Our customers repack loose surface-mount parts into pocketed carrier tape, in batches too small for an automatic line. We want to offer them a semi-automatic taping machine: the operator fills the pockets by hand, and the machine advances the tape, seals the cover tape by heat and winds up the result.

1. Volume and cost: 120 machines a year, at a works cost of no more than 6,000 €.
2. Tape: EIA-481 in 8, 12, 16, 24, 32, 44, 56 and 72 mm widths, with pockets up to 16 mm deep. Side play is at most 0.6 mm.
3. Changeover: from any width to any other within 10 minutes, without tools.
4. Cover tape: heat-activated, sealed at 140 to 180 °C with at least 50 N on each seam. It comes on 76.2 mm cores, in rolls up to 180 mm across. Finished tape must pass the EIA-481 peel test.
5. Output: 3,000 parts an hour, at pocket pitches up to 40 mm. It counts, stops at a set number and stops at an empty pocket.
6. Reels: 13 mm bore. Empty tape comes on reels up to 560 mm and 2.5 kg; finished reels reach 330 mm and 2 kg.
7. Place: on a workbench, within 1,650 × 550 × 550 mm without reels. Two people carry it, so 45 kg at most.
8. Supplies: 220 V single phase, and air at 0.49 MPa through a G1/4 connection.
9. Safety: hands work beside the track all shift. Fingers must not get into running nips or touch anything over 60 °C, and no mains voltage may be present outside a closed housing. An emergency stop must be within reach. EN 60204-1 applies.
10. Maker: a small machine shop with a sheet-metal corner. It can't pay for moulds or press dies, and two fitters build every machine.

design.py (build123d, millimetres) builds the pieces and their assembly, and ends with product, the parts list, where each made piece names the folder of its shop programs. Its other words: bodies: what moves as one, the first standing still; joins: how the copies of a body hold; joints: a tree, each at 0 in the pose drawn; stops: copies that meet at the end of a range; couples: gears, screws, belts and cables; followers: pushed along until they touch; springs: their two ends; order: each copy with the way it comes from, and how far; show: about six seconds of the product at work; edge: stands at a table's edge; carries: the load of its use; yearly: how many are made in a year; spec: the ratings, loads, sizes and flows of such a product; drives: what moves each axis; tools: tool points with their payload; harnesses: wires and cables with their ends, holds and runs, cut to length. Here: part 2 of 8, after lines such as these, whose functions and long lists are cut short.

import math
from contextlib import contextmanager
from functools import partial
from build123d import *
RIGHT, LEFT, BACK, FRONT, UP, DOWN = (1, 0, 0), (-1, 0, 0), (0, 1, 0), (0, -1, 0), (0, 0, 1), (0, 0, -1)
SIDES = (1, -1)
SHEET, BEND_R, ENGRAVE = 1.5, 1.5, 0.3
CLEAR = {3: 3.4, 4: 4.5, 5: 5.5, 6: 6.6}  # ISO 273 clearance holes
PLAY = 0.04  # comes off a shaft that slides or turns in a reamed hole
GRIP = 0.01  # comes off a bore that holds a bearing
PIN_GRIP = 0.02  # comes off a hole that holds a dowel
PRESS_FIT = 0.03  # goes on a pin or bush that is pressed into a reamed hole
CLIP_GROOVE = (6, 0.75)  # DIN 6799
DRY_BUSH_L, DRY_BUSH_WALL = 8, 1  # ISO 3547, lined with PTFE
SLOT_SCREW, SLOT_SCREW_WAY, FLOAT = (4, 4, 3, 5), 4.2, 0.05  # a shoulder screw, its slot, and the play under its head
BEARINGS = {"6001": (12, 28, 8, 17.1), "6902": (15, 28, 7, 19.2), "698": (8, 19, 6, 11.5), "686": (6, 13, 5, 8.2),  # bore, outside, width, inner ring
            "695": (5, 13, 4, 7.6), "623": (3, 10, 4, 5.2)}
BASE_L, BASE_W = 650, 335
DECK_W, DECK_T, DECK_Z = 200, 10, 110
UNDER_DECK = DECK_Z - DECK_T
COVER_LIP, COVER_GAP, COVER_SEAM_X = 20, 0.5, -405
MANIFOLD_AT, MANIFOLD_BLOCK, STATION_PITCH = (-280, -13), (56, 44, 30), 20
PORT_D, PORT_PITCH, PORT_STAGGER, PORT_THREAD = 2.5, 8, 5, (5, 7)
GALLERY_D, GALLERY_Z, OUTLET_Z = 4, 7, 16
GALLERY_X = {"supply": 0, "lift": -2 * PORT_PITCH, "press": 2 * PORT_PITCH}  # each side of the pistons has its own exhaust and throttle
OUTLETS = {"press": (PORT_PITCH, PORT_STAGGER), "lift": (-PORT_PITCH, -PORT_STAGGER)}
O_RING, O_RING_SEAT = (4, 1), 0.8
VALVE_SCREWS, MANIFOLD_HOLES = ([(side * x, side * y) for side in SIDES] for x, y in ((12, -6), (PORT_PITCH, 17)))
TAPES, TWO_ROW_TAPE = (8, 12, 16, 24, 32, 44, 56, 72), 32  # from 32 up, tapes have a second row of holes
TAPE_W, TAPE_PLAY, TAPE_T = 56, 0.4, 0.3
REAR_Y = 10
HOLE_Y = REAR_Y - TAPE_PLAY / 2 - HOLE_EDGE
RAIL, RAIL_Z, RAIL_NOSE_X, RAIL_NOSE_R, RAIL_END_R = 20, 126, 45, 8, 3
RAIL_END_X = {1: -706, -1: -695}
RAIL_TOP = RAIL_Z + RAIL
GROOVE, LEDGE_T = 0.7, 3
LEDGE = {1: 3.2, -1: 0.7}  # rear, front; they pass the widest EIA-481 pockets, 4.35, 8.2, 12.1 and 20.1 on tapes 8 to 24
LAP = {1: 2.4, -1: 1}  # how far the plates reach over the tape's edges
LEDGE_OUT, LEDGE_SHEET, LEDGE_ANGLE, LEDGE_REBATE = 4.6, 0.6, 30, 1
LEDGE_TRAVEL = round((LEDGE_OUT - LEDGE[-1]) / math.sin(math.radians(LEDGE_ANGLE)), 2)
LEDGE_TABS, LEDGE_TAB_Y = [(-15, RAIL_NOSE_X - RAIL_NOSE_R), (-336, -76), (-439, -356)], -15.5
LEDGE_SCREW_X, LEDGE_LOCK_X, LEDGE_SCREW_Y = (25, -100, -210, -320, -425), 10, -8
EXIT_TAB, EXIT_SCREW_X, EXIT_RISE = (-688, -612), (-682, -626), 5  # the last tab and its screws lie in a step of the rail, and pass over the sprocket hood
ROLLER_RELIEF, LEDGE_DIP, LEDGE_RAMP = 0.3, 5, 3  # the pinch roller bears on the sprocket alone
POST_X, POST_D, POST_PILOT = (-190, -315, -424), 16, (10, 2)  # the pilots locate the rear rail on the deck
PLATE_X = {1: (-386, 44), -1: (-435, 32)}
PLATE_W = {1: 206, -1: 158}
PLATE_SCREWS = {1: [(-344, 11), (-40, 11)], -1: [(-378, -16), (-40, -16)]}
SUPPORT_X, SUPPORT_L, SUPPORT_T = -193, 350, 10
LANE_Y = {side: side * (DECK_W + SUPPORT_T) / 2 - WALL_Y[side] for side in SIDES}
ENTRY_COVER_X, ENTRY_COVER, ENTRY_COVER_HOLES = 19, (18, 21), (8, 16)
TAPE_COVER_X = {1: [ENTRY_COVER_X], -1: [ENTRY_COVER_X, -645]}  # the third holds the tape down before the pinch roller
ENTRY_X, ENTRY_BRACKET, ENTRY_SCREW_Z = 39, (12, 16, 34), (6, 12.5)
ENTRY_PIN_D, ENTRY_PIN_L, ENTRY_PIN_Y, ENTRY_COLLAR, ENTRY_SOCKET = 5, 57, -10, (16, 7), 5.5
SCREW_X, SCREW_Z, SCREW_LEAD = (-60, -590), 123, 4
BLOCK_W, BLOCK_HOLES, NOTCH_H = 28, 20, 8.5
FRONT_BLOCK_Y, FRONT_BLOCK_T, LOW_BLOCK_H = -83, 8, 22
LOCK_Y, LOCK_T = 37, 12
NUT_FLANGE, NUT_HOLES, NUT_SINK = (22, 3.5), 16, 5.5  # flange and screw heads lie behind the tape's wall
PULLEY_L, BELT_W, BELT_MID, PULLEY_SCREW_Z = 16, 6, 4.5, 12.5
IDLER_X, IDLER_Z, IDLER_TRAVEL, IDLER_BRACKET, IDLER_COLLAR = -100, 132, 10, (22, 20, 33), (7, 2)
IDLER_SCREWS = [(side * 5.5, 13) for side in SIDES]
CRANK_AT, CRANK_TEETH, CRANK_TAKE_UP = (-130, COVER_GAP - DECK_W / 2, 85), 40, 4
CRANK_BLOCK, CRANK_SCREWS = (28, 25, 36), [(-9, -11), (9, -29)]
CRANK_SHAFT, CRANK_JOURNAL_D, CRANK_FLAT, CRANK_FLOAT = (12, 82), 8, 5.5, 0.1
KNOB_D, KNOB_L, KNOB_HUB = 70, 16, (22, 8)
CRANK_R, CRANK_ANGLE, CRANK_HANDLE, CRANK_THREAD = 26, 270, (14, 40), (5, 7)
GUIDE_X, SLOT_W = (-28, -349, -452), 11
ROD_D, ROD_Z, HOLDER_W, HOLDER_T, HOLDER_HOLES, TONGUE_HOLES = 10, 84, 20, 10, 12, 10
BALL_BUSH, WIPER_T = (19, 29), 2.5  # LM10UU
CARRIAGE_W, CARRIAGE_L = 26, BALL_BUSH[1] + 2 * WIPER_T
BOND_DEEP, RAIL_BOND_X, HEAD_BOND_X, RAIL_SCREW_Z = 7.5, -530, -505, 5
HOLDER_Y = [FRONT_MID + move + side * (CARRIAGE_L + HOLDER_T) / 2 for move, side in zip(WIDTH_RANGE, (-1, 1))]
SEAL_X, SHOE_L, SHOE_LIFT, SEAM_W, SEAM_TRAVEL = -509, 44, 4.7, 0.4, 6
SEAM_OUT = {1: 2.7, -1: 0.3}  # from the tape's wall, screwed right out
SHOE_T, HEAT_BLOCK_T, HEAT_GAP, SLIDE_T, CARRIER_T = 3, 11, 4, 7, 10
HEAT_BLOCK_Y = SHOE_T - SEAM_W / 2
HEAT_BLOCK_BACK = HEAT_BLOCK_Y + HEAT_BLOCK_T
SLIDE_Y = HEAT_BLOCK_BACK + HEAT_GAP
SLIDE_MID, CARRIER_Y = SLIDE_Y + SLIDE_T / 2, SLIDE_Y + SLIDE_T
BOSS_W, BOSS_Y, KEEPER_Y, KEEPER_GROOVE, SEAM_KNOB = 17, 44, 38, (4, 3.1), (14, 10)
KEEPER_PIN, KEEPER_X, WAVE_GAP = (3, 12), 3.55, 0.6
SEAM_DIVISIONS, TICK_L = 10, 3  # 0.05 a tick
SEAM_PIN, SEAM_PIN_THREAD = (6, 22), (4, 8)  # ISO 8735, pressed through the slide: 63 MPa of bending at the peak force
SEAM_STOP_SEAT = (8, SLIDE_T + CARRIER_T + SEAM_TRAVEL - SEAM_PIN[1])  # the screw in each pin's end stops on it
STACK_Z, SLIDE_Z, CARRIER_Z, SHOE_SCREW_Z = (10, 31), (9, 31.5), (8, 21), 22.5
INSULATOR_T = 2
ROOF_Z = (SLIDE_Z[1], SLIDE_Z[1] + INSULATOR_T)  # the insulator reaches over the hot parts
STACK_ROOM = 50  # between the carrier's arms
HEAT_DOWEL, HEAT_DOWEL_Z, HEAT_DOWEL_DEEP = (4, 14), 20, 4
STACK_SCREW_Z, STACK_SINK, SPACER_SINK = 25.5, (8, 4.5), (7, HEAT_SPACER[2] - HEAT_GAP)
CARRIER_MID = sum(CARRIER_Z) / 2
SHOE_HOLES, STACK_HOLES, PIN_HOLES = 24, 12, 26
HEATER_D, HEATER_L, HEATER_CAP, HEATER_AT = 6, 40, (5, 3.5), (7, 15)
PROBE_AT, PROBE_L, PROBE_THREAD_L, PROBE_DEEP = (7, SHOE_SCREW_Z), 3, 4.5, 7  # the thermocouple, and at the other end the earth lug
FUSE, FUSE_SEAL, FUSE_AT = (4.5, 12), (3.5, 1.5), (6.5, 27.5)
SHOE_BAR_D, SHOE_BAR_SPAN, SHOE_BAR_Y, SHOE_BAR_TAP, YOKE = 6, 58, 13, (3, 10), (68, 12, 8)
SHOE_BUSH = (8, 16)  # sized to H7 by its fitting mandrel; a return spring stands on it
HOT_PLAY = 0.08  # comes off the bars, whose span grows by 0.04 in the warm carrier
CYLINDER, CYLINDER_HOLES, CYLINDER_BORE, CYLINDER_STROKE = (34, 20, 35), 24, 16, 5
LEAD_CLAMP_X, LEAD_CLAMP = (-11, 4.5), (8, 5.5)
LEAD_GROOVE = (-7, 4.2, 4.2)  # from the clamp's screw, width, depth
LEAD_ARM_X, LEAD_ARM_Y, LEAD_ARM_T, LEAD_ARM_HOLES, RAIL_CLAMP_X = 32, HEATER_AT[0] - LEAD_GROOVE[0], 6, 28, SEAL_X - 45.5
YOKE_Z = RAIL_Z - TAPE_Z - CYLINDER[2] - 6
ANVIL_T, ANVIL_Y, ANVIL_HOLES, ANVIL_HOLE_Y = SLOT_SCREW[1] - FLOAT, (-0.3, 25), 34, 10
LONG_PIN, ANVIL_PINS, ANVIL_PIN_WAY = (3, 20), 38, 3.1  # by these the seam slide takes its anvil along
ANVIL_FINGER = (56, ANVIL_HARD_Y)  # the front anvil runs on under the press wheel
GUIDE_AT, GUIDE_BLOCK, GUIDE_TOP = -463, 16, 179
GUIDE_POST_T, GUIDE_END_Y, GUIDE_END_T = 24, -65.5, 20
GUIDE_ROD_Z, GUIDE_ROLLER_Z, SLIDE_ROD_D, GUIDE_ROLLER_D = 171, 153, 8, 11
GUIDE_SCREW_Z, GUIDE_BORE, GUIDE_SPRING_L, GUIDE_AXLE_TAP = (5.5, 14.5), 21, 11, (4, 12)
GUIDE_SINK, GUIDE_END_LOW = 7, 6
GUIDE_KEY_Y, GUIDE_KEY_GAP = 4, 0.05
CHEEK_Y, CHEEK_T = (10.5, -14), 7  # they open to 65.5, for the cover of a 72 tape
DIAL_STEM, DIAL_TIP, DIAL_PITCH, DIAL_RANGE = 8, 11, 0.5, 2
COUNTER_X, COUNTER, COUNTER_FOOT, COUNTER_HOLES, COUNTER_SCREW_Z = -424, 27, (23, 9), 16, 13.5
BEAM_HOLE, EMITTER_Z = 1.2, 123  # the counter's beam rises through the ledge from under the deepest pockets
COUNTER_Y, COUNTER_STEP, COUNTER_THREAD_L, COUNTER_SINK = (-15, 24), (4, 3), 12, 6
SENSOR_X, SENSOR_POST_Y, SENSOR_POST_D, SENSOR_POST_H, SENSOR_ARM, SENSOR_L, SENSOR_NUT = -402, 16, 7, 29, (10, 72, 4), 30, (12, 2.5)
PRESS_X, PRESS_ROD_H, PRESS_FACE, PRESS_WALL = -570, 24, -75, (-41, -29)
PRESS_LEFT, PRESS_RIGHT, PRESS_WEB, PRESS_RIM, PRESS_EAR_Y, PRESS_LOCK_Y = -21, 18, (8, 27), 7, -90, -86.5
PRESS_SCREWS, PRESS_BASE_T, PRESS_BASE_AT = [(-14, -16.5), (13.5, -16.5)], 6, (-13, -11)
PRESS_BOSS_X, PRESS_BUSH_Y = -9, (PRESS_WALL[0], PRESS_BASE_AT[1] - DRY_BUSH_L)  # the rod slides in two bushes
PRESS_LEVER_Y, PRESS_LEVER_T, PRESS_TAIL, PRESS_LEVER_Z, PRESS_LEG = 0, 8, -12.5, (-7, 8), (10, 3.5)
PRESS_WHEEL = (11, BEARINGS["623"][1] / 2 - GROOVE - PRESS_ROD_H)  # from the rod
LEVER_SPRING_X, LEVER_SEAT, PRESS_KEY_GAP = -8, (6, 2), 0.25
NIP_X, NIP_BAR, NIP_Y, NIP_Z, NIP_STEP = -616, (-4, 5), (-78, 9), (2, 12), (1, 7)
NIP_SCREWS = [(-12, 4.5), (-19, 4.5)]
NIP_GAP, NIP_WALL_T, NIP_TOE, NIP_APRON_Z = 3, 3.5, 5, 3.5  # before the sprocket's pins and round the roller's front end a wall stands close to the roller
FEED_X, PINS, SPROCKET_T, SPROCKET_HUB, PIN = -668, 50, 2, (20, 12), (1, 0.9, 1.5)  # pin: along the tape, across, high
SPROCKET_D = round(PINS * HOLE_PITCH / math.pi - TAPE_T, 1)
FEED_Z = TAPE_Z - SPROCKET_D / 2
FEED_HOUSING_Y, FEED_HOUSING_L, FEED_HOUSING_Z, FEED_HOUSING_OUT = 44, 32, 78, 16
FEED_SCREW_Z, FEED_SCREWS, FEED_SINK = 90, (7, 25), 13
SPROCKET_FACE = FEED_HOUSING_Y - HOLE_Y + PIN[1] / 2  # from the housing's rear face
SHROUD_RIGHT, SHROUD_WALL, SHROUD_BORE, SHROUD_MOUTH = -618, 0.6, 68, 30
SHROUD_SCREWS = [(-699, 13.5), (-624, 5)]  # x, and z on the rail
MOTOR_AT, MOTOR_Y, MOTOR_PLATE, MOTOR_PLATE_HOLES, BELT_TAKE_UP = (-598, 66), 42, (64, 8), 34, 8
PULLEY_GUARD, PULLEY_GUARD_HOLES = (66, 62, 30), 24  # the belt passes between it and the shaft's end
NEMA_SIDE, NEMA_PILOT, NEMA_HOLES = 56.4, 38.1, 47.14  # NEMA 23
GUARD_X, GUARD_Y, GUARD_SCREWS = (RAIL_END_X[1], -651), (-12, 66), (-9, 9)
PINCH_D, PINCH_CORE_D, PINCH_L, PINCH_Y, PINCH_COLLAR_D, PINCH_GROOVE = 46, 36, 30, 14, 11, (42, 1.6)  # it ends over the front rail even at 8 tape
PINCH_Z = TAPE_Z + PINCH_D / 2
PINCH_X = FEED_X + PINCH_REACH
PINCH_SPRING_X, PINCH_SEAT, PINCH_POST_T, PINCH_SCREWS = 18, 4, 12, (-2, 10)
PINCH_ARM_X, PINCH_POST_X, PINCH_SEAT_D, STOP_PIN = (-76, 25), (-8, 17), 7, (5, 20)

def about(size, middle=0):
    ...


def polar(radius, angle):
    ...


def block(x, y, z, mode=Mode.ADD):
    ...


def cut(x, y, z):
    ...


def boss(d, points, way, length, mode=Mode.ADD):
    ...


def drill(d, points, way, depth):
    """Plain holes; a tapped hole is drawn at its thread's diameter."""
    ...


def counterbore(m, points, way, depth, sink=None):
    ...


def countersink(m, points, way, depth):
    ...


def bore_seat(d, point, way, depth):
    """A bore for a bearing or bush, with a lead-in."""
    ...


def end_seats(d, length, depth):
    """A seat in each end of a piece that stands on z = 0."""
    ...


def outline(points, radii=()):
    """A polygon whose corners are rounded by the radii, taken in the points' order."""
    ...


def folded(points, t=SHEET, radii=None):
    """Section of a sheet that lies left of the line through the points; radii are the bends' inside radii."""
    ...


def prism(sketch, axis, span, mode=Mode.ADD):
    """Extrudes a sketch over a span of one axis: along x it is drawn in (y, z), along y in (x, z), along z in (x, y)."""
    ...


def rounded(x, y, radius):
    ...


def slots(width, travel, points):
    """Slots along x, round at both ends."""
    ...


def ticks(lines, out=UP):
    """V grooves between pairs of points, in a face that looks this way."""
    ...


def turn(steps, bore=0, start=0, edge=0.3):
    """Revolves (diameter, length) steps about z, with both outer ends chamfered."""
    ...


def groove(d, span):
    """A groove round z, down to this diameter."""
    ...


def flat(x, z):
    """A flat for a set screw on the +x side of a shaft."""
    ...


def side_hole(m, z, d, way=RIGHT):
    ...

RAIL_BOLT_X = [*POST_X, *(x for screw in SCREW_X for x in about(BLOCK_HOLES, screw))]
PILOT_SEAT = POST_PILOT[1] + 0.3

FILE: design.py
# ======================================================================== track
def from_seam(side, y):
    """A sealing head's y on its rail."""
    return side * (y - SEAM_OUT[side])


FINGER_SEAT_X = SEAL_X - ANVIL_FINGER[0] - 3
LEDGE_SINK = SLOT_SCREW[1] - LEDGE_SHEET - FLOAT


def rail(side):
    """What both rails have; side is 1 for the rear one."""
    left, right, ledge = RAIL_END_X[side], RAIL_NOSE_X, RAIL - GROOVE
    prism(outline([(right, RAIL), (left, RAIL), (left, 0), (right, 0)], [RAIL_NOSE_R, RAIL_END_R]), "y", (0, side * RAIL))
    across = about(3 * RAIL)
    for x in SCREW_X:
        cut(about(BLOCK_W + 0.2, x), across, (0, NOTCH_H))
    cut(about(SHOE_L + 0.2, SEAL_X), across, (ledge - ANVIL_T, RAIL))  # anvil seat
    cut(about(20, FEED_X), across, (ledge - ROLLER_RELIEF, RAIL))  # clears the pinch roller
    drill(3, [(x, from_seam(side, ANVIL_HOLE_Y), ledge - ANVIL_T) for x in about(ANVIL_HOLES, SEAL_X)], DOWN, 8)
    for m, x, depth in ((3, RAIL_CLAMP_X, 9), (4, RAIL_BOND_X, BOND_DEEP), (4, HEAD_BOND_X, BOND_DEEP)):
        drill(m, [(x, side * RAIL, RAIL_SCREW_Z)], (0, -side, 0), depth)
    drill(SHOE_BUSH[0], [(x, from_seam(side, SHOE_BAR_Y), 0) for x in about(SHOE_BAR_SPAN, SEAL_X)], UP, RAIL)
    drill(4, [(x, from_seam(side, SHOE_BAR_Y), 0) for x in about(CYLINDER_HOLES, SEAL_X)], UP, 12)
    drill(3, [(*p, RAIL) for p in PLATE_SCREWS[side] + [(x, side * (y - LAP[side])) for x in TAPE_COVER_X[side] for y in ENTRY_COVER_HOLES]], DOWN, 9)


def make_rear_rail():
    start, end, ledge = RAIL_NOSE_X - RAIL_NOSE_R, SHROUD_RIGHT + COVER_GAP, RAIL - GROOVE
    with BuildPart() as piece:
        prism(outline([(start, ledge), (end, ledge), (end, ledge - LEDGE_T), (start, ledge - LEDGE_T)], [2.5, 2.5]), "y", (0, -LEDGE[1]))
        rail(1)
        drill(3, [(x, 0, z) for x, z in SHROUD_SCREWS], BACK, 9)
        drill(BEAM_HOLE, [(COUNTER_X, HOLE_Y - REAR_Y, RAIL)], DOWN, RAIL)
        drill(POST_PILOT[0], [(x, RAIL / 2, 0) for x in POST_X], UP, PILOT_SEAT)
        counterbore(4, [(x, RAIL / 2, RAIL) for x in RAIL_BOLT_X], DOWN, RAIL)
        drill(4, [(GUIDE_AT, RAIL, z) for z in GUIDE_SCREW_Z] + [(x, RAIL, COUNTER_SCREW_Z) for x in about(COUNTER_HOLES, COUNTER_X)]
              + [(PINCH_X + x, RAIL, RAIL / 2) for x in PINCH_SCREWS], FRONT, 11)
        drill(3, [(SENSOR_X, SENSOR_POST_Y, RAIL)] + [(NIP_X + x, y, RAIL) for x, y in NIP_SCREWS], DOWN, 9)
        drill(PINCH_SEAT_D, [(PINCH_X + PINCH_SPRING_X, RAIL - 5, RAIL)], DOWN, PINCH_SEAT)
    return piece.part


FRONT_RAIL_NUT_SCREWS = [(x, -RAIL / 2) for screw in SCREW_X for x in about(BLOCK_HOLES, screw)]
FRONT_RAIL_GUIDE_SCREWS = [(x, y) for x in GUIDE_X for y in about(TONGUE_HOLES, -RAIL / 2)]


def make_front_rail():
    corner, back = SEAL_X - SHOE_L / 2 - 0.1, from_seam(-1, ANVIL_FINGER[1] + 0.2)
    ledge_screws = [(x, LEDGE_SCREW_Y, z) for places, z in ((LEDGE_SCREW_X, 0), (EXIT_SCREW_X, EXIT_RISE)) for x in places]
    with BuildPart() as piece:
        rail(-1)
        prism(outline([(FINGER_SEAT_X, back), (corner, back), (corner, -RAIL), (SEAL_X, -RAIL), (SEAL_X, 0), (FINGER_SEAT_X, 0)], [3, 3]), "z",
              (RAIL - GROOVE - ANVIL_T, RAIL), Mode.SUBTRACT)  # seat of the anvil's finger
        cut((RAIL_END_X[-1], SCREW_X[1]), (-RAIL, 0), (0, EXIT_RISE))
        for right, z in ((RAIL_NOSE_X, 0), (SCREW_X[1], EXIT_RISE)):
            cut((RAIL_END_X[-1], right), (-LEDGE_REBATE, 0), (0, z + LEDGE_REBATE))  # clears the sliding ledge's bends
        drill(SLOT_SCREW_WAY, ledge_screws, UP, LEDGE_SINK)
        drill(SLOT_SCREW[2], ledge_screws, UP, LEDGE_SINK + 8)
        drill(4, [(LEDGE_LOCK_X, LEDGE_SCREW_Y, 0)], UP, 12)
        counterbore(4, [(*p, RAIL) for p in FRONT_RAIL_NUT_SCREWS + FRONT_RAIL_GUIDE_SCREWS], DOWN, RAIL)
        drill(3, [(PRESS_X + x, y, RAIL) for x, y in PRESS_SCREWS], DOWN, 9)
        drill(3, [(ENTRY_X, -RAIL, z) for z in ENTRY_SCREW_Z], BACK, 10)
    return piece.part


def make_front_ledge():
    """The tape's front flange runs on its upright edge, which ducks under the anvil. Origin as the front rail's, with the ledge right out"""
    inner, bend, top = LEDGE_OUT - LEDGE_SHEET, 2, RAIL - GROOVE
    left, right, under = EXIT_TAB[0], LEDGE_TABS[0][1], top - ANVIL_T - COVER_GAP
    before, behind = SEAL_X + SHOE_L / 2 + LEDGE_TRAVEL, SEAL_X - ANVIL_FINGER[0] - 1
    first, last = FEED_X + LEDGE_TRAVEL + LEDGE_DIP, FEED_X - LEDGE_DIP
    dip = [(first + LEDGE_RAMP, top), (first, top - ROLLER_RELIEF), (last, top - ROLLER_RELIEF), (last - LEDGE_RAMP, top)]
    edge = [(right, top), (before, top), (before, under), (behind, under), (behind, top), *dip, (left, top)]
    with BuildPart() as piece:
        prism(outline([*edge, (left, EXIT_RISE + bend), (SEAL_X, EXIT_RISE + bend), (SEAL_X, bend), (right, bend)], [3, 1, 1, 1, 3, 0, 0, 0, 0, 3, 0, 2]), "y", (inner, LEDGE_OUT))
        for tabs, places, z in ((LEDGE_TABS, (*LEDGE_SCREW_X, LEDGE_LOCK_X), 0), ([EXIT_TAB], EXIT_SCREW_X, EXIT_RISE)):
            for span in tabs:
                prism(folded([(LEDGE_TAB_Y, z - LEDGE_SHEET), (LEDGE_OUT, z - LEDGE_SHEET), (LEDGE_OUT, z + bend)], LEDGE_SHEET, [LEDGE_SHEET]), "x", span)
            for x in places:
                prism(Pos(x, LEDGE_SCREW_Y) * Rot(0, 0, LEDGE_ANGLE) * slots(SLOT_SCREW_WAY, LEDGE_TRAVEL - 0.2, [(LEDGE_TRAVEL / 2, 0)]), "z", (z - LEDGE_SHEET, z), Mode.SUBTRACT)
    return piece.part


def make_rail_post():
    pilot = (POST_PILOT[0] - PLAY, POST_PILOT[1])
    with BuildPart() as piece:
        turn([pilot, (POST_D, RAIL_Z - DECK_Z), pilot], CLEAR[4], start=-pilot[1])
    return piece.part


def work_plate(side):
    (left, right), notch = PLATE_X[side], ENTRY_COVER_X - ENTRY_COVER[0] / 2 - COVER_GAP
    corners = [(left, PLATE_W[side]), (right, PLATE_W[side]), (right, RAIL + 0.6), (notch, RAIL + 0.6), (notch, -LAP[side]), (left, -LAP[side])]
    with BuildPart() as piece:
        prism(outline([(x, side * y) for x, y in corners], [3, 3]), "z", (0, SHEET))
        drill(CLEAR[3], [(*p, 0) for p in PLATE_SCREWS[side]], UP, SHEET)
        with BuildSketch(Plane.XY.offset(SHEET)):  # engraved lane over the support, where parts are lined up
            with Locations((SUPPORT_X, LANE_Y[side])):
                Rectangle(SUPPORT_L + ENGRAVE, SUPPORT_T + ENGRAVE)
                Rectangle(SUPPORT_L - ENGRAVE, SUPPORT_T - ENGRAVE, mode=Mode.SUBTRACT)
        extrude(amount=-ENGRAVE, mode=Mode.SUBTRACT)
    return piece.part


def make_rear_work_plate():
    return work_plate(1)


def make_front_work_plate():
    return work_plate(-1)


def make_entry_cover():
    with BuildPart() as piece:
        prism(rounded(about(ENTRY_COVER[0]), (0, ENTRY_COVER[1]), 1.5), "z", (0, SHEET))
        drill(CLEAR[3], [(0, y, 0) for y in ENTRY_COVER_HOLES], UP, SHEET)
    return piece.part


def make_entry_bracket():
    """Origin on the front rail's outer face, at its underside."""
    w, t, h = ENTRY_BRACKET
    with BuildPart() as piece:
        block(about(w), (-t, 0), (RAIL - h, RAIL))
        counterbore(3, [(0, -t, z) for z in ENTRY_SCREW_Z], BACK, t)
        drill(ENTRY_PIN_D, [(-w / 2, ENTRY_PIN_Y, 0)], RIGHT, w)
    return piece.part


def make_entry_pin():
    """With its collar it fences the slack tape before the track."""
    with BuildPart() as piece:
        turn([(ENTRY_PIN_D + PRESS_FIT, ENTRY_BRACKET[0]), (ENTRY_PIN_D - PLAY, ENTRY_PIN_L - ENTRY_BRACKET[0])])
    return piece.part


def make_entry_collar():
    with BuildPart() as piece:
        turn([ENTRY_COLLAR], edge=0.8)
        drill(ENTRY_PIN_D, [(0, 0, 0)], UP, ENTRY_SOCKET)
        side_hole(3, ENTRY_SOCKET / 2, ENTRY_COLLAR[0])
    return piece.part


def screw_block(length, top):
    """A block that stands on the deck round a width screw, which lies on z."""
    block(about(BLOCK_W), (DECK_Z - SCREW_Z, top - SCREW_Z), (0, length))
    drill(CLEAR[4], [(x, top - SCREW_Z, length / 2) for x in about(BLOCK_HOLES)], FRONT, top - DECK_Z)


def make_rear_bearing_block():
    _, d, width, _ = BEARINGS["686"]
    with BuildPart() as piece:
        screw_block(RAIL, RAIL_Z + NOTCH_H)
        drill(d - 3, [(0, 0, 0)], UP, RAIL)
        bore_seat(d - GRIP, (0, 0, RAIL), DOWN, width)
    return piece.part


def make_front_bearing_block():
    _, d, width, _ = BEARINGS["686"]
    with BuildPart() as piece:
        screw_block(FRONT_BLOCK_T, DECK_Z + LOW_BLOCK_H)
        drill(d - 3, [(0, 0, 0)], UP, FRONT_BLOCK_T)
        bore_seat(d - GRIP, (0, 0, 0), UP, width)
    return piece.part


def make_lock_block():
    with BuildPart() as piece:
        screw_block(LOCK_T, DECK_Z + LOW_BLOCK_H)
        drill(BEARINGS["686"][0] + 0.1, [(0, 0, 0)], UP, LOCK_T)
        side_hole(4, LOCK_T / 2, LOW_BLOCK_H, BACK)
    return piece.part


def make_nut_block():
    top = RAIL_Z + NOTCH_H - SCREW_Z
    with BuildPart() as piece:
        prism(outline([(-BLOCK_W / 2, -top), (BLOCK_W / 2, -top), (BLOCK_W / 2, top), (-BLOCK_W / 2, top)], [top, top]), "z", (NUT_SINK, RAIL))
        drill(10.5, [(0, 0, 0)], UP, RAIL)
        drill(3, [(0, y, NUT_SINK) for y in about(NUT_HOLES)], UP, 9)
        drill(4, [(x, top, RAIL / 2) for x in about(BLOCK_HOLES)], FRONT, 11)
    return piece.part


def make_width_knob():
    with BuildPart() as piece:
        turn([KNOB_HUB, (KNOB_D, KNOB_L - KNOB_HUB[1])], CRANK_SHAFT[0], edge=0.8)  # the rim is knurled
        side_hole(4, KNOB_HUB[1] / 2, KNOB_HUB[0])
        drill(CRANK_THREAD[0], [(*polar(CRANK_R, CRANK_ANGLE), KNOB_L)], DOWN, KNOB_L)
    return piece.part


def make_crank_block():
    """Hangs under the deck with a bush in each end. Origin on the shaft, in its front face"""
    (wide, high, length), top = CRANK_BLOCK, UNDER_DECK - CRANK_AT[2]
    with BuildPart() as piece:
        block(about(wide), (top - high, top), (-length, 0))
        for z, way in ((0, DOWN), (-length, UP)):
            bore_seat(CRANK_JOURNAL_D + 2 * DRY_BUSH_WALL, (0, 0, z), way, length)
        drill(4, [(x, top, z) for x, z in CRANK_SCREWS], FRONT, 10)
    return piece.part


CRANK_CLIP_Z = -CRANK_BLOCK[2] - CRANK_FLOAT
CRANK_GROOVE = (CRANK_CLIP_Z - CLIP_GROOVE[1], CRANK_CLIP_Z)


def make_crank_shaft():
    """Origin as its block's"""
    (d, end), start = CRANK_SHAFT, -CRANK_BLOCK[2] - 3
    with BuildPart() as piece:
        turn([(CRANK_JOURNAL_D - PLAY, CRANK_FLOAT - start), (d, end - CRANK_FLOAT)], start=start)
        groove(CLIP_GROOVE[0], CRANK_GROOVE)
        flat(CRANK_FLAT, about(8, CRANK_PULLEY_Z - PULLEY_SCREW_Z))
        flat(CRANK_FLAT, about(8, end - KNOB_L + KNOB_HUB[1] / 2))
    return piece.part


def make_idler_bracket():
    """The idler is pushed down the slot to tension the width belt. Origin under the upright's front face"""
    w, foot, high = IDLER_BRACKET
    with BuildPart() as piece:
        prism(folded([(0, high), (0, 0), (foot, 0)]), "x", about(w))
        prism(Pos(0, IDLER_Z - DECK_Z) * Rot(0, 0, 90) * slots(CLEAR[3], IDLER_TRAVEL, [(0, 0)]), "y", (0, SHEET), Mode.SUBTRACT)
        drill(CLEAR[4], [(*p, 0) for p in IDLER_SCREWS], UP, SHEET)
    return piece.part


def make_idler_stud():
    bore, _, width, _ = BEARINGS["695"]
    with BuildPart() as piece:
        turn([IDLER_COLLAR, (bore + GRIP / 2, 2 * width)], 3)  # k5
    return piece.part


def make_guide_rod():
    """Shafting, sold hardened and ground to h6, on which a ball bush runs"""
    with BuildPart() as piece:
        turn([(ROD_D, HOLDER_Y[1] - HOLDER_Y[0] + HOLDER_T)], edge=0.5)
    return piece.part


def make_rod_holder():
    """Origin on the rod. Its inner face is the carriage's end stop."""
    top = UNDER_DECK - ROD_Z
    with BuildPart() as piece:
        block(about(HOLDER_W), about(HOLDER_T), (-HOLDER_W / 2, top))
        drill(ROD_D, [(0, HOLDER_T / 2, 0)], FRONT, HOLDER_T)
        drill(4, [(x, 0, top) for x in about(HOLDER_HOLES)], DOWN, 9)
        drill(4, [(0, 0, 0)], DOWN, HOLDER_W / 2)
    return piece.part


def make_carriage():
    """Origin on the rod; the tongue rises through the deck's slot."""
    top = RAIL_Z - ROD_Z
    with BuildPart() as piece:
        block(about(CARRIAGE_W), about(CARRIAGE_L), about(CARRIAGE_W))
        block(about(SLOT_W - 2), about(RAIL), (0, top))
        for side in SIDES:
            bore_seat(BALL_BUSH[0] - GRIP, (0, side * CARRIAGE_L / 2, 0), (0, -side, 0), CARRIAGE_L)
        drill(4, [(0, y, top) for y in about(TONGUE_HOLES)], DOWN, 12)
    return piece.part


# ======================================================================== sealing heads
def anvil(plan):
    """Slides in its seat under two shoulder screws and follows the seam slide, so it lies under the shoe at every setting."""
    with BuildPart() as piece:
        prism(plan, "z", (-ANVIL_T, 0))
        for x in about(ANVIL_HOLES):
            prism(Pos(x, ANVIL_HOLE_Y) * Rot(0, 0, 90) * slots(SLOT_SCREW_WAY, SEAM_TRAVEL - 0.2, [(SEAM_TRAVEL / 2, 0)]), "z", (-ANVIL_T, 0), Mode.SUBTRACT)
        drill(LONG_PIN[0] - PIN_GRIP, [(x, SLIDE_MID, 0) for x in about(ANVIL_PINS)], DOWN, ANVIL_T)
    return piece.part


def make_anvil():
    return anvil(rounded(about(SHOE_L), ANVIL_Y, 0.5))


def make_long_anvil():
    (left, right), (edge, back), (tip, finger) = about(SHOE_L), ANVIL_Y, ANVIL_FINGER
    return anvil(outline([(right, finger), (right, back), (left, back), (left, edge), (tip, edge), (tip, finger)], [2.5, *[0.5] * 5]))

def make_shoe():
    face = -SEAM_W / 2
    with BuildPart() as piece:
        prism(outline([(face, SHOE_LIFT), (-face, SHOE_LIFT), (HEAT_BLOCK_Y, SHOE_LIFT + SHOE_T - SEAM_W), (HEAT_BLOCK_Y, STACK_Z[1]), (face, STACK_Z[1])]), "x", about(SHOE_L))
        countersink(3, [(x, face, SHOE_SCREW_Z) for x in about(SHOE_HOLES)], BACK, SHOE_T)
    return piece.part


def make_heater_block():
    with BuildPart() as piece:
        block(about(SHOE_L), (HEAT_BLOCK_Y, HEAT_BLOCK_BACK), STACK_Z)
        drill(HEATER_D, [(-SHOE_L / 2, *HEATER_AT)], RIGHT, SHOE_L)
        drill(3, [(0, *HEATER_AT)], UP, STACK_Z[1])
        for span, z in ((SHOE_HOLES, SHOE_SCREW_Z), (STACK_HOLES, STACK_SCREW_Z)):
            drill(3, [(x, HEAT_BLOCK_Y, z) for x in about(span)], BACK, HEAT_BLOCK_T)
        drill(SPACER_SINK[0], [(x, HEAT_BLOCK_BACK, STACK_SCREW_Z) for x in about(STACK_HOLES)], FRONT, SPACER_SINK[1])
        drill(HEAT_DOWEL[0], [(0, HEAT_BLOCK_BACK, HEAT_DOWEL_Z)], FRONT, HEAT_DOWEL_DEEP)
        for side in SIDES:  # thermocouple and thermal fuse go into the right end of either head
            drill(4, [(side * SHOE_L / 2, *PROBE_AT)], (-side, 0, 0), PROBE_DEEP)
            drill(FUSE[0], [(side * SHOE_L / 2, *FUSE_AT)], (-side, 0, 0), FUSE[1])
            drill(3, [(side * (SHOE_L - FUSE[1]) / 2, *FUSE_AT)], BACK, HEAT_BLOCK_T)
    return piece.part


def make_insulator():
    """Lies on the seam slide as a roof, and keeps hands off the top of heater block and shoe."""
    with BuildPart() as piece:
        prism(rounded(about(SHOE_L), (-SEAM_W / 2, CARRIER_Y), 1), "z", ROOF_Z)
        drill(CLEAR[3], [(x, SLIDE_MID, ROOF_Z[0]) for x in about(LEAD_ARM_HOLES)], UP, INSULATOR_T)
        drill(CLEAR[3], [(0, HEATER_AT[0], ROOF_Z[0])], UP, INSULATOR_T)  # over the heater's set screw
    return piece.part


def make_seam_slide():
    """The heater block rocks on the dowel in its middle until the shoe lies flat on its anvil; then the two screws are tightened."""
    with BuildPart() as piece:
        block(about(SHOE_L), (SLIDE_Y, CARRIER_Y), SLIDE_Z)
        for d, depth in ((CLEAR[3], SLIDE_T), STACK_SINK):
            drill(d, [(x, CARRIER_Y, STACK_SCREW_Z) for x in about(STACK_HOLES)], FRONT, depth)
        drill(HEAT_DOWEL[0] - PIN_GRIP, [(0, SLIDE_Y, HEAT_DOWEL_Z)], BACK, SLIDE_T)
        drill(ANVIL_PIN_WAY, [(x, SLIDE_MID, 0) for x in about(ANVIL_PINS)], UP, SLIDE_Z[1])
        drill(3, [(x, SLIDE_MID, SLIDE_Z[1]) for x in about(LEAD_ARM_HOLES)], DOWN, 10)
        drill(SEAM_PIN[0] - PIN_GRIP, [(x, SLIDE_Y, CARRIER_MID) for x in about(PIN_HOLES)], BACK, SLIDE_T)
        drill(4, [(0, SLIDE_Y, CARRIER_MID)], BACK, SLIDE_T)  # M4 x 0.5
    return piece.part


def make_lead_arm():
    """Lies on the insulator and carries the leads' clamp; turned over, it fits the other head. z = 0 is its middle"""
    inner, front, tip, tail = STACK_ROOM / 2, SLIDE_Y, LEAD_ARM_Y + LEAD_CLAMP_X[0], -LEAD_ARM_HOLES / 2 - 4
    with BuildPart() as piece:
        prism(outline([(inner, front), (inner, tip), (LEAD_ARM_X, tip), (LEAD_ARM_X, CARRIER_Y), (tail, CARRIER_Y), (tail, front)], [1.6, 1, 0, 3, 1, 1]), "z", about(LEAD_ARM_T))
        drill(CLEAR[3], [(x, SLIDE_MID, LEAD_ARM_T / 2) for x in about(LEAD_ARM_HOLES)], DOWN, LEAD_ARM_T)
        drill(3, [(LEAD_ARM_X, LEAD_ARM_Y, 0)], LEFT, LEAD_ARM_X - inner)
    return piece.part


def make_lead_clamp():
    """Grips a head's loom against a flat face. Origin under its screw"""
    (wide, thick), (x, width, depth) = LEAD_CLAMP, LEAD_GROOVE
    with BuildPart() as piece:
        block(LEAD_CLAMP_X, about(wide), (0, thick))
        cut(about(width, x), about(wide), (0, depth))
        countersink(3, [(0, 0, thick)], DOWN, thick)
    return piece.part


SEAM_INDEX = [[(0, y, CARRIER_Z[1]) for y in (BOSS_Y, BOSS_Y - TICK_L)]]


def make_shoe_carrier():
    inner, outer, tip, back = STACK_ROOM / 2, YOKE[0] / 2, SHOE_BAR_Y - SHOE_BUSH[0] / 2, CARRIER_Y + CARRIER_T
    half = [(inner, CARRIER_Y), (inner, tip), (outer, tip), (outer, back), (BOSS_W / 2, back), (BOSS_W / 2, BOSS_Y)]
    radii = [2.2, 1, 1, 3, 2.2, 0]
    with BuildPart() as piece:
        prism(outline(half + [(-x, y) for x, y in half[::-1]], radii + radii[::-1]), "z", CARRIER_Z)
        drill(CLEAR[3], [(x, SHOE_BAR_Y, 0) for x in about(SHOE_BAR_SPAN)], UP, CARRIER_Z[1])
        for d, depth in ((SEAM_PIN[0] + PLAY, CARRIER_T), SEAM_STOP_SEAT):  # the pins are bought, so their play goes on the bores
            drill(d, [(x, back, CARRIER_MID) for x in about(PIN_HOLES)], FRONT, depth)
        drill(SEAM_STOP_SEAT[0], [(x, back, CARRIER_MID) for x in about(PIN_HOLES)], BACK, CARRIER_T)
        drill(6, [(0, CARRIER_Y, CARRIER_MID)], BACK, BOSS_Y)
        drill(KEEPER_PIN[0] - PIN_GRIP, [(KEEPER_X, KEEPER_Y, 0)], UP, CARRIER_Z[1])
        ticks(SEAM_INDEX)
    return piece.part


SEAM_SCREW_Y, SEAM_THREAD_L = HEAT_BLOCK_BACK + 0.2, 12
SEAM_SCREW_L = BOSS_Y + WAVE_GAP + SEAM_KNOB[1] - SEAM_SCREW_Y
SEAM_TICKS = [[(*polar(SEAM_KNOB[0] / 2 - inward, 360 * k / SEAM_DIVISIONS - 90), SEAM_SCREW_L) for inward in (0, TICK_L)] for k in range(SEAM_DIVISIONS)]


def make_seam_screw():
    """Origin at its tip. A pin in the groove keeps it in the carrier, and a wave washer under the knob keeps its setting."""
    groove = about(KEEPER_GROOVE[1], KEEPER_Y - SEAM_SCREW_Y)
    with BuildPart() as piece:
        turn([(4, SEAM_THREAD_L), (6 - PLAY, groove[0] - SEAM_THREAD_L), KEEPER_GROOVE, (6 - PLAY, BOSS_Y + WAVE_GAP - SEAM_SCREW_Y - groove[1]), SEAM_KNOB], edge=0.5)
        ticks(SEAM_TICKS)
    return piece.part


def make_shoe_bar():
    length, (m, depth) = CARRIER_Z[0] - YOKE_Z, SHOE_BAR_TAP
    with BuildPart() as piece:
        turn([(SHOE_BAR_D - HOT_PLAY, length)])
        drill(m, [(0, 0, 0)], UP, depth)
        drill(m, [(0, 0, length)], DOWN, depth)
    return piece.part


def make_yoke():
    with BuildPart() as piece:
        block(about(YOKE[0]), about(YOKE[1]), (-YOKE[2], 0))
        drill(CLEAR[3], [(x, 0, 0) for x in about(SHOE_BAR_SPAN)], DOWN, YOKE[2])
        drill(CLEAR[4], [(0, 0, 0)], DOWN, YOKE[2])
    return piece.part


VALVE_PORTS = [*((x, 0) for x in GALLERY_X.values()), *OUTLETS.values()]


def make_manifold():
    """Three galleries run under both valves, whose outlets lead to the left face. The ports are M5 (ISO 16030)"""
    (length, width, top), (m, tapped) = MANIFOLD_BLOCK, PORT_THREAD
    galleries = [(x, width / 2, GALLERY_Z) for x in GALLERY_X.values()]
    with BuildPart() as piece:
        block(about(length), about(width), (0, top))
        drill(GALLERY_D, galleries, FRONT, (width + STATION_PITCH) / 2 + PORT_D)
        drill(m, galleries, FRONT, tapped)
        with Locations(*[(0, y) for y in about(STATION_PITCH)]):
            drill(O_RING[0] + 2 * O_RING[1], [(*p, top) for p in VALVE_PORTS], DOWN, O_RING_SEAT)
            drill(PORT_D, [(x, 0, top) for x in GALLERY_X.values()], DOWN, top - GALLERY_Z)
            for x, y in OUTLETS.values():
                drill(PORT_D, [(x, y, top)], DOWN, top - OUTLET_Z)
                drill(GALLERY_D, [(-length / 2, y, OUTLET_Z)], RIGHT, length / 2 + x + PORT_D)
                drill(m, [(-length / 2, y, OUTLET_Z)], RIGHT, tapped)
            drill(3, [(*p, top) for p in VALVE_SCREWS], DOWN, 10)
        drill(4, [(*p, 0) for p in MANIFOLD_HOLES], UP, 9)
    return piece.part


# ======================================================================== cover tape guide, sensors, press roller
GUIDE_SPAN = REAR_Y + RAIL - GUIDE_END_Y
GUIDE_RISE = GUIDE_ROD_Z - GUIDE_ROLLER_Z
GUIDE_ROD_IN = GUIDE_BORE - GUIDE_SPRING_L
ROD_FLAT, KEY_FLAT_L = SLIDE_ROD_D / 2 - 1, KEEPER_PIN[0] + 2 * DIAL_RANGE  # a pin across a rod's flat keys it and ends its travel
GUIDE_KEY = (GUIDE_KEY_Y, GUIDE_ROD_Z - RAIL_Z - ROD_FLAT - GUIDE_KEY_GAP - KEEPER_PIN[0] / 2)
PRESS_KEY = (-ROD_FLAT - PRESS_KEY_GAP - LONG_PIN[0] / 2, (PRESS_WALL[0] + PRESS_BASE_AT[1]) / 2)
PRESS_LIFT = math.degrees(math.acos(2 * ROD_FLAT / (SLIDE_ROD_D - PLAY)) - math.acos(2 * (ROD_FLAT + PRESS_KEY_GAP) / (SLIDE_ROD_D - PLAY)))
PRESS_TOP, LEVER_SPRING_Y = PRESS_ROD_H + PRESS_RIM, PRESS_LEVER_Y - PRESS_LEVER_T / 2
COUNTER_CLIP = (0, RAIL + COUNTER_FOOT[0], COUNTER_SCREW_Z)


def make_guide_post():
    """Origin on the rear rail's back, at its underside."""
    roller, rod = GUIDE_ROLLER_Z - RAIL_Z, GUIDE_ROD_Z - RAIL_Z
    with BuildPart() as piece:
        block(about(GUIDE_BLOCK), (0, GUIDE_POST_T), (0, GUIDE_TOP - RAIL_Z))
        counterbore(4, [(0, GUIDE_POST_T, z) for z in (*GUIDE_SCREW_Z, roller)], FRONT, GUIDE_POST_T, GUIDE_SINK)
        drill(SLIDE_ROD_D, [(0, 0, roller)], BACK, GUIDE_ROD_IN)
        drill(SLIDE_ROD_D, [(0, 0, rod)], BACK, GUIDE_BORE)
        drill(3, [(0, 0, rod)], BACK, GUIDE_POST_T)  # vents the spring's bore
        drill(KEEPER_PIN[0] - PIN_GRIP, [(GUIDE_BLOCK / 2, *GUIDE_KEY)], LEFT, GUIDE_BLOCK)
    return piece.part


def make_guide_end():
    """Origin on the roller's axle, z toward the operator."""
    with BuildPart() as piece:
        block(about(GUIDE_BLOCK), (-GUIDE_END_LOW, GUIDE_TOP - GUIDE_ROLLER_Z), (0, GUIDE_END_T))
        drill(SLIDE_ROD_D, [(0, 0, 0), (0, GUIDE_RISE, 0)], UP, GUIDE_END_T)
        drill(4, [(0, 0, GUIDE_END_T / 2), (0, GUIDE_RISE, GUIDE_END_T - DIAL_STEM / 2)], RIGHT, GUIDE_BLOCK)
    return piece.part


def make_guide_axle():
    with BuildPart() as piece:
        turn([(SLIDE_ROD_D - PLAY, GUIDE_ROD_IN + GUIDE_SPAN + GUIDE_END_T)], start=-GUIDE_ROD_IN)
        drill(GUIDE_AXLE_TAP[0], [(0, 0, -GUIDE_ROD_IN)], UP, GUIDE_AXLE_TAP[1])
        flat(ROD_FLAT, about(8, GUIDE_SPAN + GUIDE_END_T / 2))
    return piece.part


def make_guide_roller():
    with BuildPart() as piece:
        turn([(GUIDE_ROLLER_D, GUIDE_SPAN - 0.4)], SLIDE_ROD_D + 0.1)
    return piece.part


def make_guide_slide_rod():
    """The cover tape slides over it, so it is round and polished across the track, and the cheeks' screws have nylon tips."""
    with BuildPart() as piece:
        turn([(SLIDE_ROD_D - PLAY, GUIDE_ROD_IN + GUIDE_SPAN + GUIDE_END_T - DIAL_TIP)], start=-GUIDE_ROD_IN)
        cut((-SLIDE_ROD_D, -ROD_FLAT), about(SLIDE_ROD_D), about(KEY_FLAT_L, -GUIDE_KEY_Y))
    return piece.part


def make_guide_cheek():
    with BuildPart() as piece:
        block(about(GUIDE_BLOCK), about(GUIDE_BLOCK), about(CHEEK_T))
        drill(SLIDE_ROD_D, [(0, 0, -CHEEK_T / 2)], UP, CHEEK_T)
        side_hole(4, 0, GUIDE_BLOCK)
    return piece.part


def make_counter_block():
    """Holds the sensor over the row of sprocket holes. Origin as the rear rail's."""
    back, foot = RAIL + COUNTER_FOOT[0], about(COUNTER_FOOT[1], COUNTER_SCREW_Z)
    top, holes, (nose, neck), (step_y, step_z) = RAIL + COUNTER, HOLE_Y - REAR_Y, COUNTER_Y, COUNTER_STEP
    with BuildPart() as piece:
        prism(outline([(nose, RAIL + step_z), (step_y, RAIL + step_z), (step_y, RAIL), (RAIL, RAIL), (RAIL, foot[0]), (back, foot[0]), (back, foot[1]),
                       (neck, foot[1]), (neck, top), (nose, top)]), "x", about(COUNTER))
        counterbore(4, [(x, back, COUNTER_SCREW_Z) for x in about(COUNTER_HOLES)], FRONT, COUNTER_FOOT[0], COUNTER_SINK)
        drill(4, [(0, holes, top)], DOWN, COUNTER)
        drill(CLEAR[4], [(0, holes, top - COUNTER_THREAD_L)], DOWN, COUNTER)
        drill(3, [COUNTER_CLIP], FRONT, 10)
    return piece.part


def make_sensor_post():
    with BuildPart() as piece:
        turn([(SENSOR_POST_D, SENSOR_POST_H)], CLEAR[3])
    return piece.part


def make_sensor_arm():
    w, length, t = SENSOR_ARM
    with BuildPart() as piece:
        prism(rounded(about(w), (w / 2 - length, w / 2), 2), "z", (0, t))
        drill(CLEAR[3], [(0, 0, 0)], UP, t)
        prism(rounded(about(4.2), (w - length, -SENSOR_POST_Y), 2), "z", (0, t), Mode.SUBTRACT)  # reaches the pockets of every tape
    return piece.part


def make_sensor_nut():
    with BuildPart() as piece:
        turn([SENSOR_NUT], 4)  # knurled
    return piece.part


def make_press_bracket():
    """Origin on the front rail's top, at the tape's wall."""
    (base_x, base_y), (seat_d, seat_deep), (front, back) = PRESS_BASE_AT, LEVER_SEAT, PRESS_WALL
    with BuildPart() as piece:
        block((PRESS_LEFT, PRESS_RIGHT), (front, base_y), (0, PRESS_BASE_T))
        block((base_x, 2 * LEVER_SPRING_X - base_x), (base_y, PRESS_LEVER_Y), (0, PRESS_BASE_T))
        prism(outline([(PRESS_RIM, back), (PRESS_RIM, base_y), (PRESS_BOSS_X, base_y), (PRESS_BOSS_X, back), (PRESS_LEFT, back), (PRESS_LEFT, front),
                       (PRESS_RIGHT, front), (PRESS_RIGHT, back)], [5.5, 0, 0, 5.5]), "z", (0, PRESS_TOP))
        block((PRESS_LEFT, PRESS_LEFT + PRESS_WEB[0]), (PRESS_EAR_Y, PRESS_WALL[0]), (0, PRESS_WEB[1]))
        block((PRESS_LEFT, PRESS_RIM), (PRESS_FACE, PRESS_FACE + DIAL_STEM), (0, PRESS_TOP))
        drill(SLIDE_ROD_D, [(0, PRESS_FACE, PRESS_ROD_H)], BACK, DIAL_STEM)
        drill(SLIDE_ROD_D + 2 * DRY_BUSH_WALL, [(0, front, PRESS_ROD_H)], BACK, -front)
        drill(3, [(0, y, PRESS_ROD_H) for y in (PRESS_FACE + DIAL_STEM / 2, PRESS_LOCK_Y)], LEFT, -PRESS_LEFT)
        drill(LONG_PIN[0] - PIN_GRIP, [(*PRESS_KEY, 0)], UP, PRESS_TOP)
        drill(CLEAR[3], [(*PRESS_KEY, 0)], UP, PRESS_TOP - LONG_PIN[1])  # the pin is driven out this way
        drill(seat_d, [(LEVER_SPRING_X, LEVER_SPRING_Y, PRESS_BASE_T)], DOWN, seat_deep)
        drill(CLEAR[3], [(*p, 0) for p in PRESS_SCREWS], UP, PRESS_BASE_T)
    return piece.part


PRESS_HEAD_T = 3
PRESS_ROD_L = PRESS_LEVER_Y - PRESS_FACE - DIAL_TIP - PRESS_HEAD_T


def make_press_rod():
    with BuildPart() as piece:
        turn([(SLIDE_ROD_D - PLAY, PRESS_ROD_L + PRESS_HEAD_T)])
        groove(CLIP_GROOVE[0], (PRESS_ROD_L, PRESS_ROD_L + CLIP_GROOVE[1]))
        flat(ROD_FLAT, (0, PRESS_LEVER_T))
        flat(ROD_FLAT, about(KEY_FLAT_L, PRESS_LEVER_Y - PRESS_KEY[1]))
    return piece.part


def make_press_lever():
    """A spring under its tail presses the wheel on the tape's front edge. Origin on the rod, z toward the operator."""
    (x, y), (low, high) = PRESS_WHEEL, PRESS_LEVER_Z
    (heel, toe), sole = about(PRESS_LEG[0], x), y - PRESS_LEG[1]
    with BuildPart() as piece:
        prism(outline([(PRESS_TAIL, high), (PRESS_TAIL, low), (heel, low), (heel, sole), (toe, sole), (toe, high)], [6, 1, 2.5, 2, 2, 2]), "z", (0, PRESS_LEVER_T))
        boss(5, [(x, y, 0)], DOWN, 1)
        drill(3, [(x, y, -1)], UP, PRESS_LEVER_T + 1)
        drill(SLIDE_ROD_D, [(0, 0, 0)], UP, PRESS_LEVER_T)
        drill(LEVER_SEAT[0], [(LEVER_SPRING_X, low, PRESS_LEVER_T / 2)], BACK, LEVER_SEAT[1])
        side_hole(4, PRESS_LEVER_T / 2, -2 * PRESS_TAIL, LEFT)
    return piece.part


WIDTH_TICKS = [[(x, -width - TAPE_PLAY, NIP_Z[1]) for x in (NIP_BAR[0], NIP_BAR[0] + TICK_L)] for width in TAPES]
SIGHT_TICKS = [[(NIP_BAR[1], -width - TAPE_PLAY, z) for z in (NIP_Z[0], NIP_Z[0] + TICK_L)] for width in TAPES]  # they end 2 over the rail


def make_nip_guard():
    """Shuts the in-running side of pins and pinch roller up to the roller's axis, and the roller's front end. The front rail's wall is set to its ticks, one for each tape.
    Origin on the rear rail's top, at the tape's wall."""
    face, back, top, corner = FEED_X + PINCH_D / 2 + NIP_GAP - NIP_X, NIP_Y[1], NIP_STEP[1], 5.5
    toe, left, inner = face - NIP_TOE, FEED_X - NIP_X - NIP_TOE, PINCH_Y - PINCH_L - NIP_GAP - REAR_Y
    front = inner - NIP_WALL_T
    apron = [(NIP_BAR[0], front), (left, front), (left, inner), (toe, inner), (toe, back), (0, back), (0, NIP_Y[0]), (NIP_BAR[0], NIP_Y[0])]
    wall = [(face + NIP_WALL_T, front), (left, front), (left, inner), (face, inner), (face, back), (face + NIP_WALL_T, back)]
    with BuildPart() as piece:
        block(NIP_BAR, NIP_Y, NIP_Z)
        cut((NIP_STEP[0], NIP_BAR[1]), NIP_Y, (top, NIP_Z[1]))
        block((face, NIP_BAR[1]), (0, back), (0, top))
        prism(outline([(NIP_BAR[0], 0), (face, 0), (face, back), (0, back), (0, front), (NIP_BAR[0], front)], [corner]), "z", (NIP_Z[0], top))
        prism(outline(apron, [corner, 0, 0, 3]), "z", (NIP_APRON_Z, top))  # the tape cover's screws pass under it
        block((left, toe - 2), (front, inner), (NIP_Z[0], top))  # beside these screws the end wall reaches lower
        prism(outline(wall, [0, 0, 0, 3]), "z", (top, round(PINCH_Z - RAIL_TOP)))
        drill(CLEAR[3], [(*p, 0) for p in NIP_SCREWS], UP, top)
        ticks(WIDTH_TICKS)
        ticks(SIGHT_TICKS, RIGHT)
    return piece.part


# ======================================================================== feed; z toward the operator
FEED_FLAT = BEARINGS["698"][0] / 2 - 0.5
FEED_JOURNALS = [(-PULLEY_L - 1, BEARINGS["698"][2]), (FEED_HOUSING_L - BEARINGS["698"][2], SPROCKET_FACE + SPROCKET_HUB[1])]


def make_feed_housing():
    bottom, length = FEED_HOUSING_Z - FEED_Z, FEED_HOUSING_OUT - BASE_L - FEED_X
    with BuildPart() as piece:
        block((-FEED_HOUSING_OUT, -BASE_L - FEED_X), (bottom, RAIL_Z - FEED_Z), (0, FEED_HOUSING_L))
        end_seats(BEARINGS["698"][1] - GRIP, FEED_HOUSING_L, FEED_HOUSING_L)
        side_hole(4, FEED_HOUSING_L / 2, 2 * FEED_HOUSING_OUT, LEFT)
        counterbore(5, [(-FEED_HOUSING_OUT, FEED_SCREW_Z - FEED_Z, z) for z in FEED_SCREWS], RIGHT, length, FEED_SINK)
        drill(4, [(x, bottom, FEED_HOUSING_L / 2) for x in GUARD_SCREWS], BACK, 9)
    return piece.part


def make_feed_spacer():
    """Held by a set screw, it locates both outer rings."""
    _, d, width, _ = BEARINGS["698"]
    with BuildPart() as piece:
        turn([(d - PLAY, FEED_HOUSING_L - 2 * width)], d - 3.5)
    return piece.part


def make_feed_shaft():
    d, ((start, rear), (front, end)) = BEARINGS["698"][0], FEED_JOURNALS
    with BuildPart() as piece:
        turn([(d, rear - start), (d + 2, front - rear), (d, end - front)], start=start)
        flat(FEED_FLAT, (start, -1))
        flat(FEED_FLAT, (SPROCKET_FACE, end))
    return piece.part


def make_sprocket():
    """Pins for the EIA-481 holes of 1.5 at 4.0. Origin in the pins' plane."""
    along, across, high = PIN
    rim, spacer = SPROCKET_D / 2, SPROCKET_FACE - SPROCKET_T - FEED_HOUSING_L
    with BuildPart() as piece:
        turn([(11, spacer), (SPROCKET_D, SPROCKET_T), SPROCKET_HUB], BEARINGS["698"][0], start=across / 2 - SPROCKET_T - spacer)
        fillet([edge for side in piece.faces().filter_by(Plane.XY).sort_by(SortBy.AREA)[-2:] for edge in side.inner_wires()[0].edges()], 0.5)
        with BuildSketch():
            with PolarLocations(0, PINS, start_angle=90):
                Polygon((rim - 1, -along / 2), (rim + 0.5, -along / 2), (rim + high, -along / 5), (rim + high, along / 5), (rim + 0.5, along / 2), (rim - 1, along / 2), align=None)
        extrude(amount=across / 2, both=True)
        side_hole(4, (SPROCKET_T + SPROCKET_HUB[1]) / 2, SPROCKET_HUB[0])
    return piece.part


def make_sprocket_shroud():
    """Carries the ledge on past the sprocket, leaves only the pins bare, and strips the tape off them. Origin as the rear rail's."""
    left, top, face, deep = RAIL_END_X[1], RAIL - GROOVE, -LEDGE[1], LEDGE[1] - SHROUD_WALL
    with BuildPart() as piece:
        prism(outline([(SHROUD_RIGHT, top), (left, top), (left, 0), (SHROUD_RIGHT, 0)], [RAIL_END_R] * 2), "y", (face, 0))
        drill(SHROUD_BORE, [(FEED_X, 0, FEED_Z - RAIL_Z)], FRONT, deep)
        cut(about(SHROUD_MOUTH, FEED_X), (-deep, 0), (0, top))
        drill(PINCH_D + 2 * TAPE_T, [(FEED_X, 0, PINCH_Z - RAIL_Z)], FRONT, LEDGE[1])  # clears the pinch roller
        countersink(3, [(x, face, z) for x, z in SHROUD_SCREWS], BACK, LEDGE[1])
    return piece.part


NEMA_SCREWS = [(x, y) for x in about(NEMA_HOLES) for y in about(NEMA_HOLES)]
PULLEY_GUARD_SCREWS = [(y, -MOTOR_PLATE[1] / 2) for y in about(PULLEY_GUARD_HOLES)]
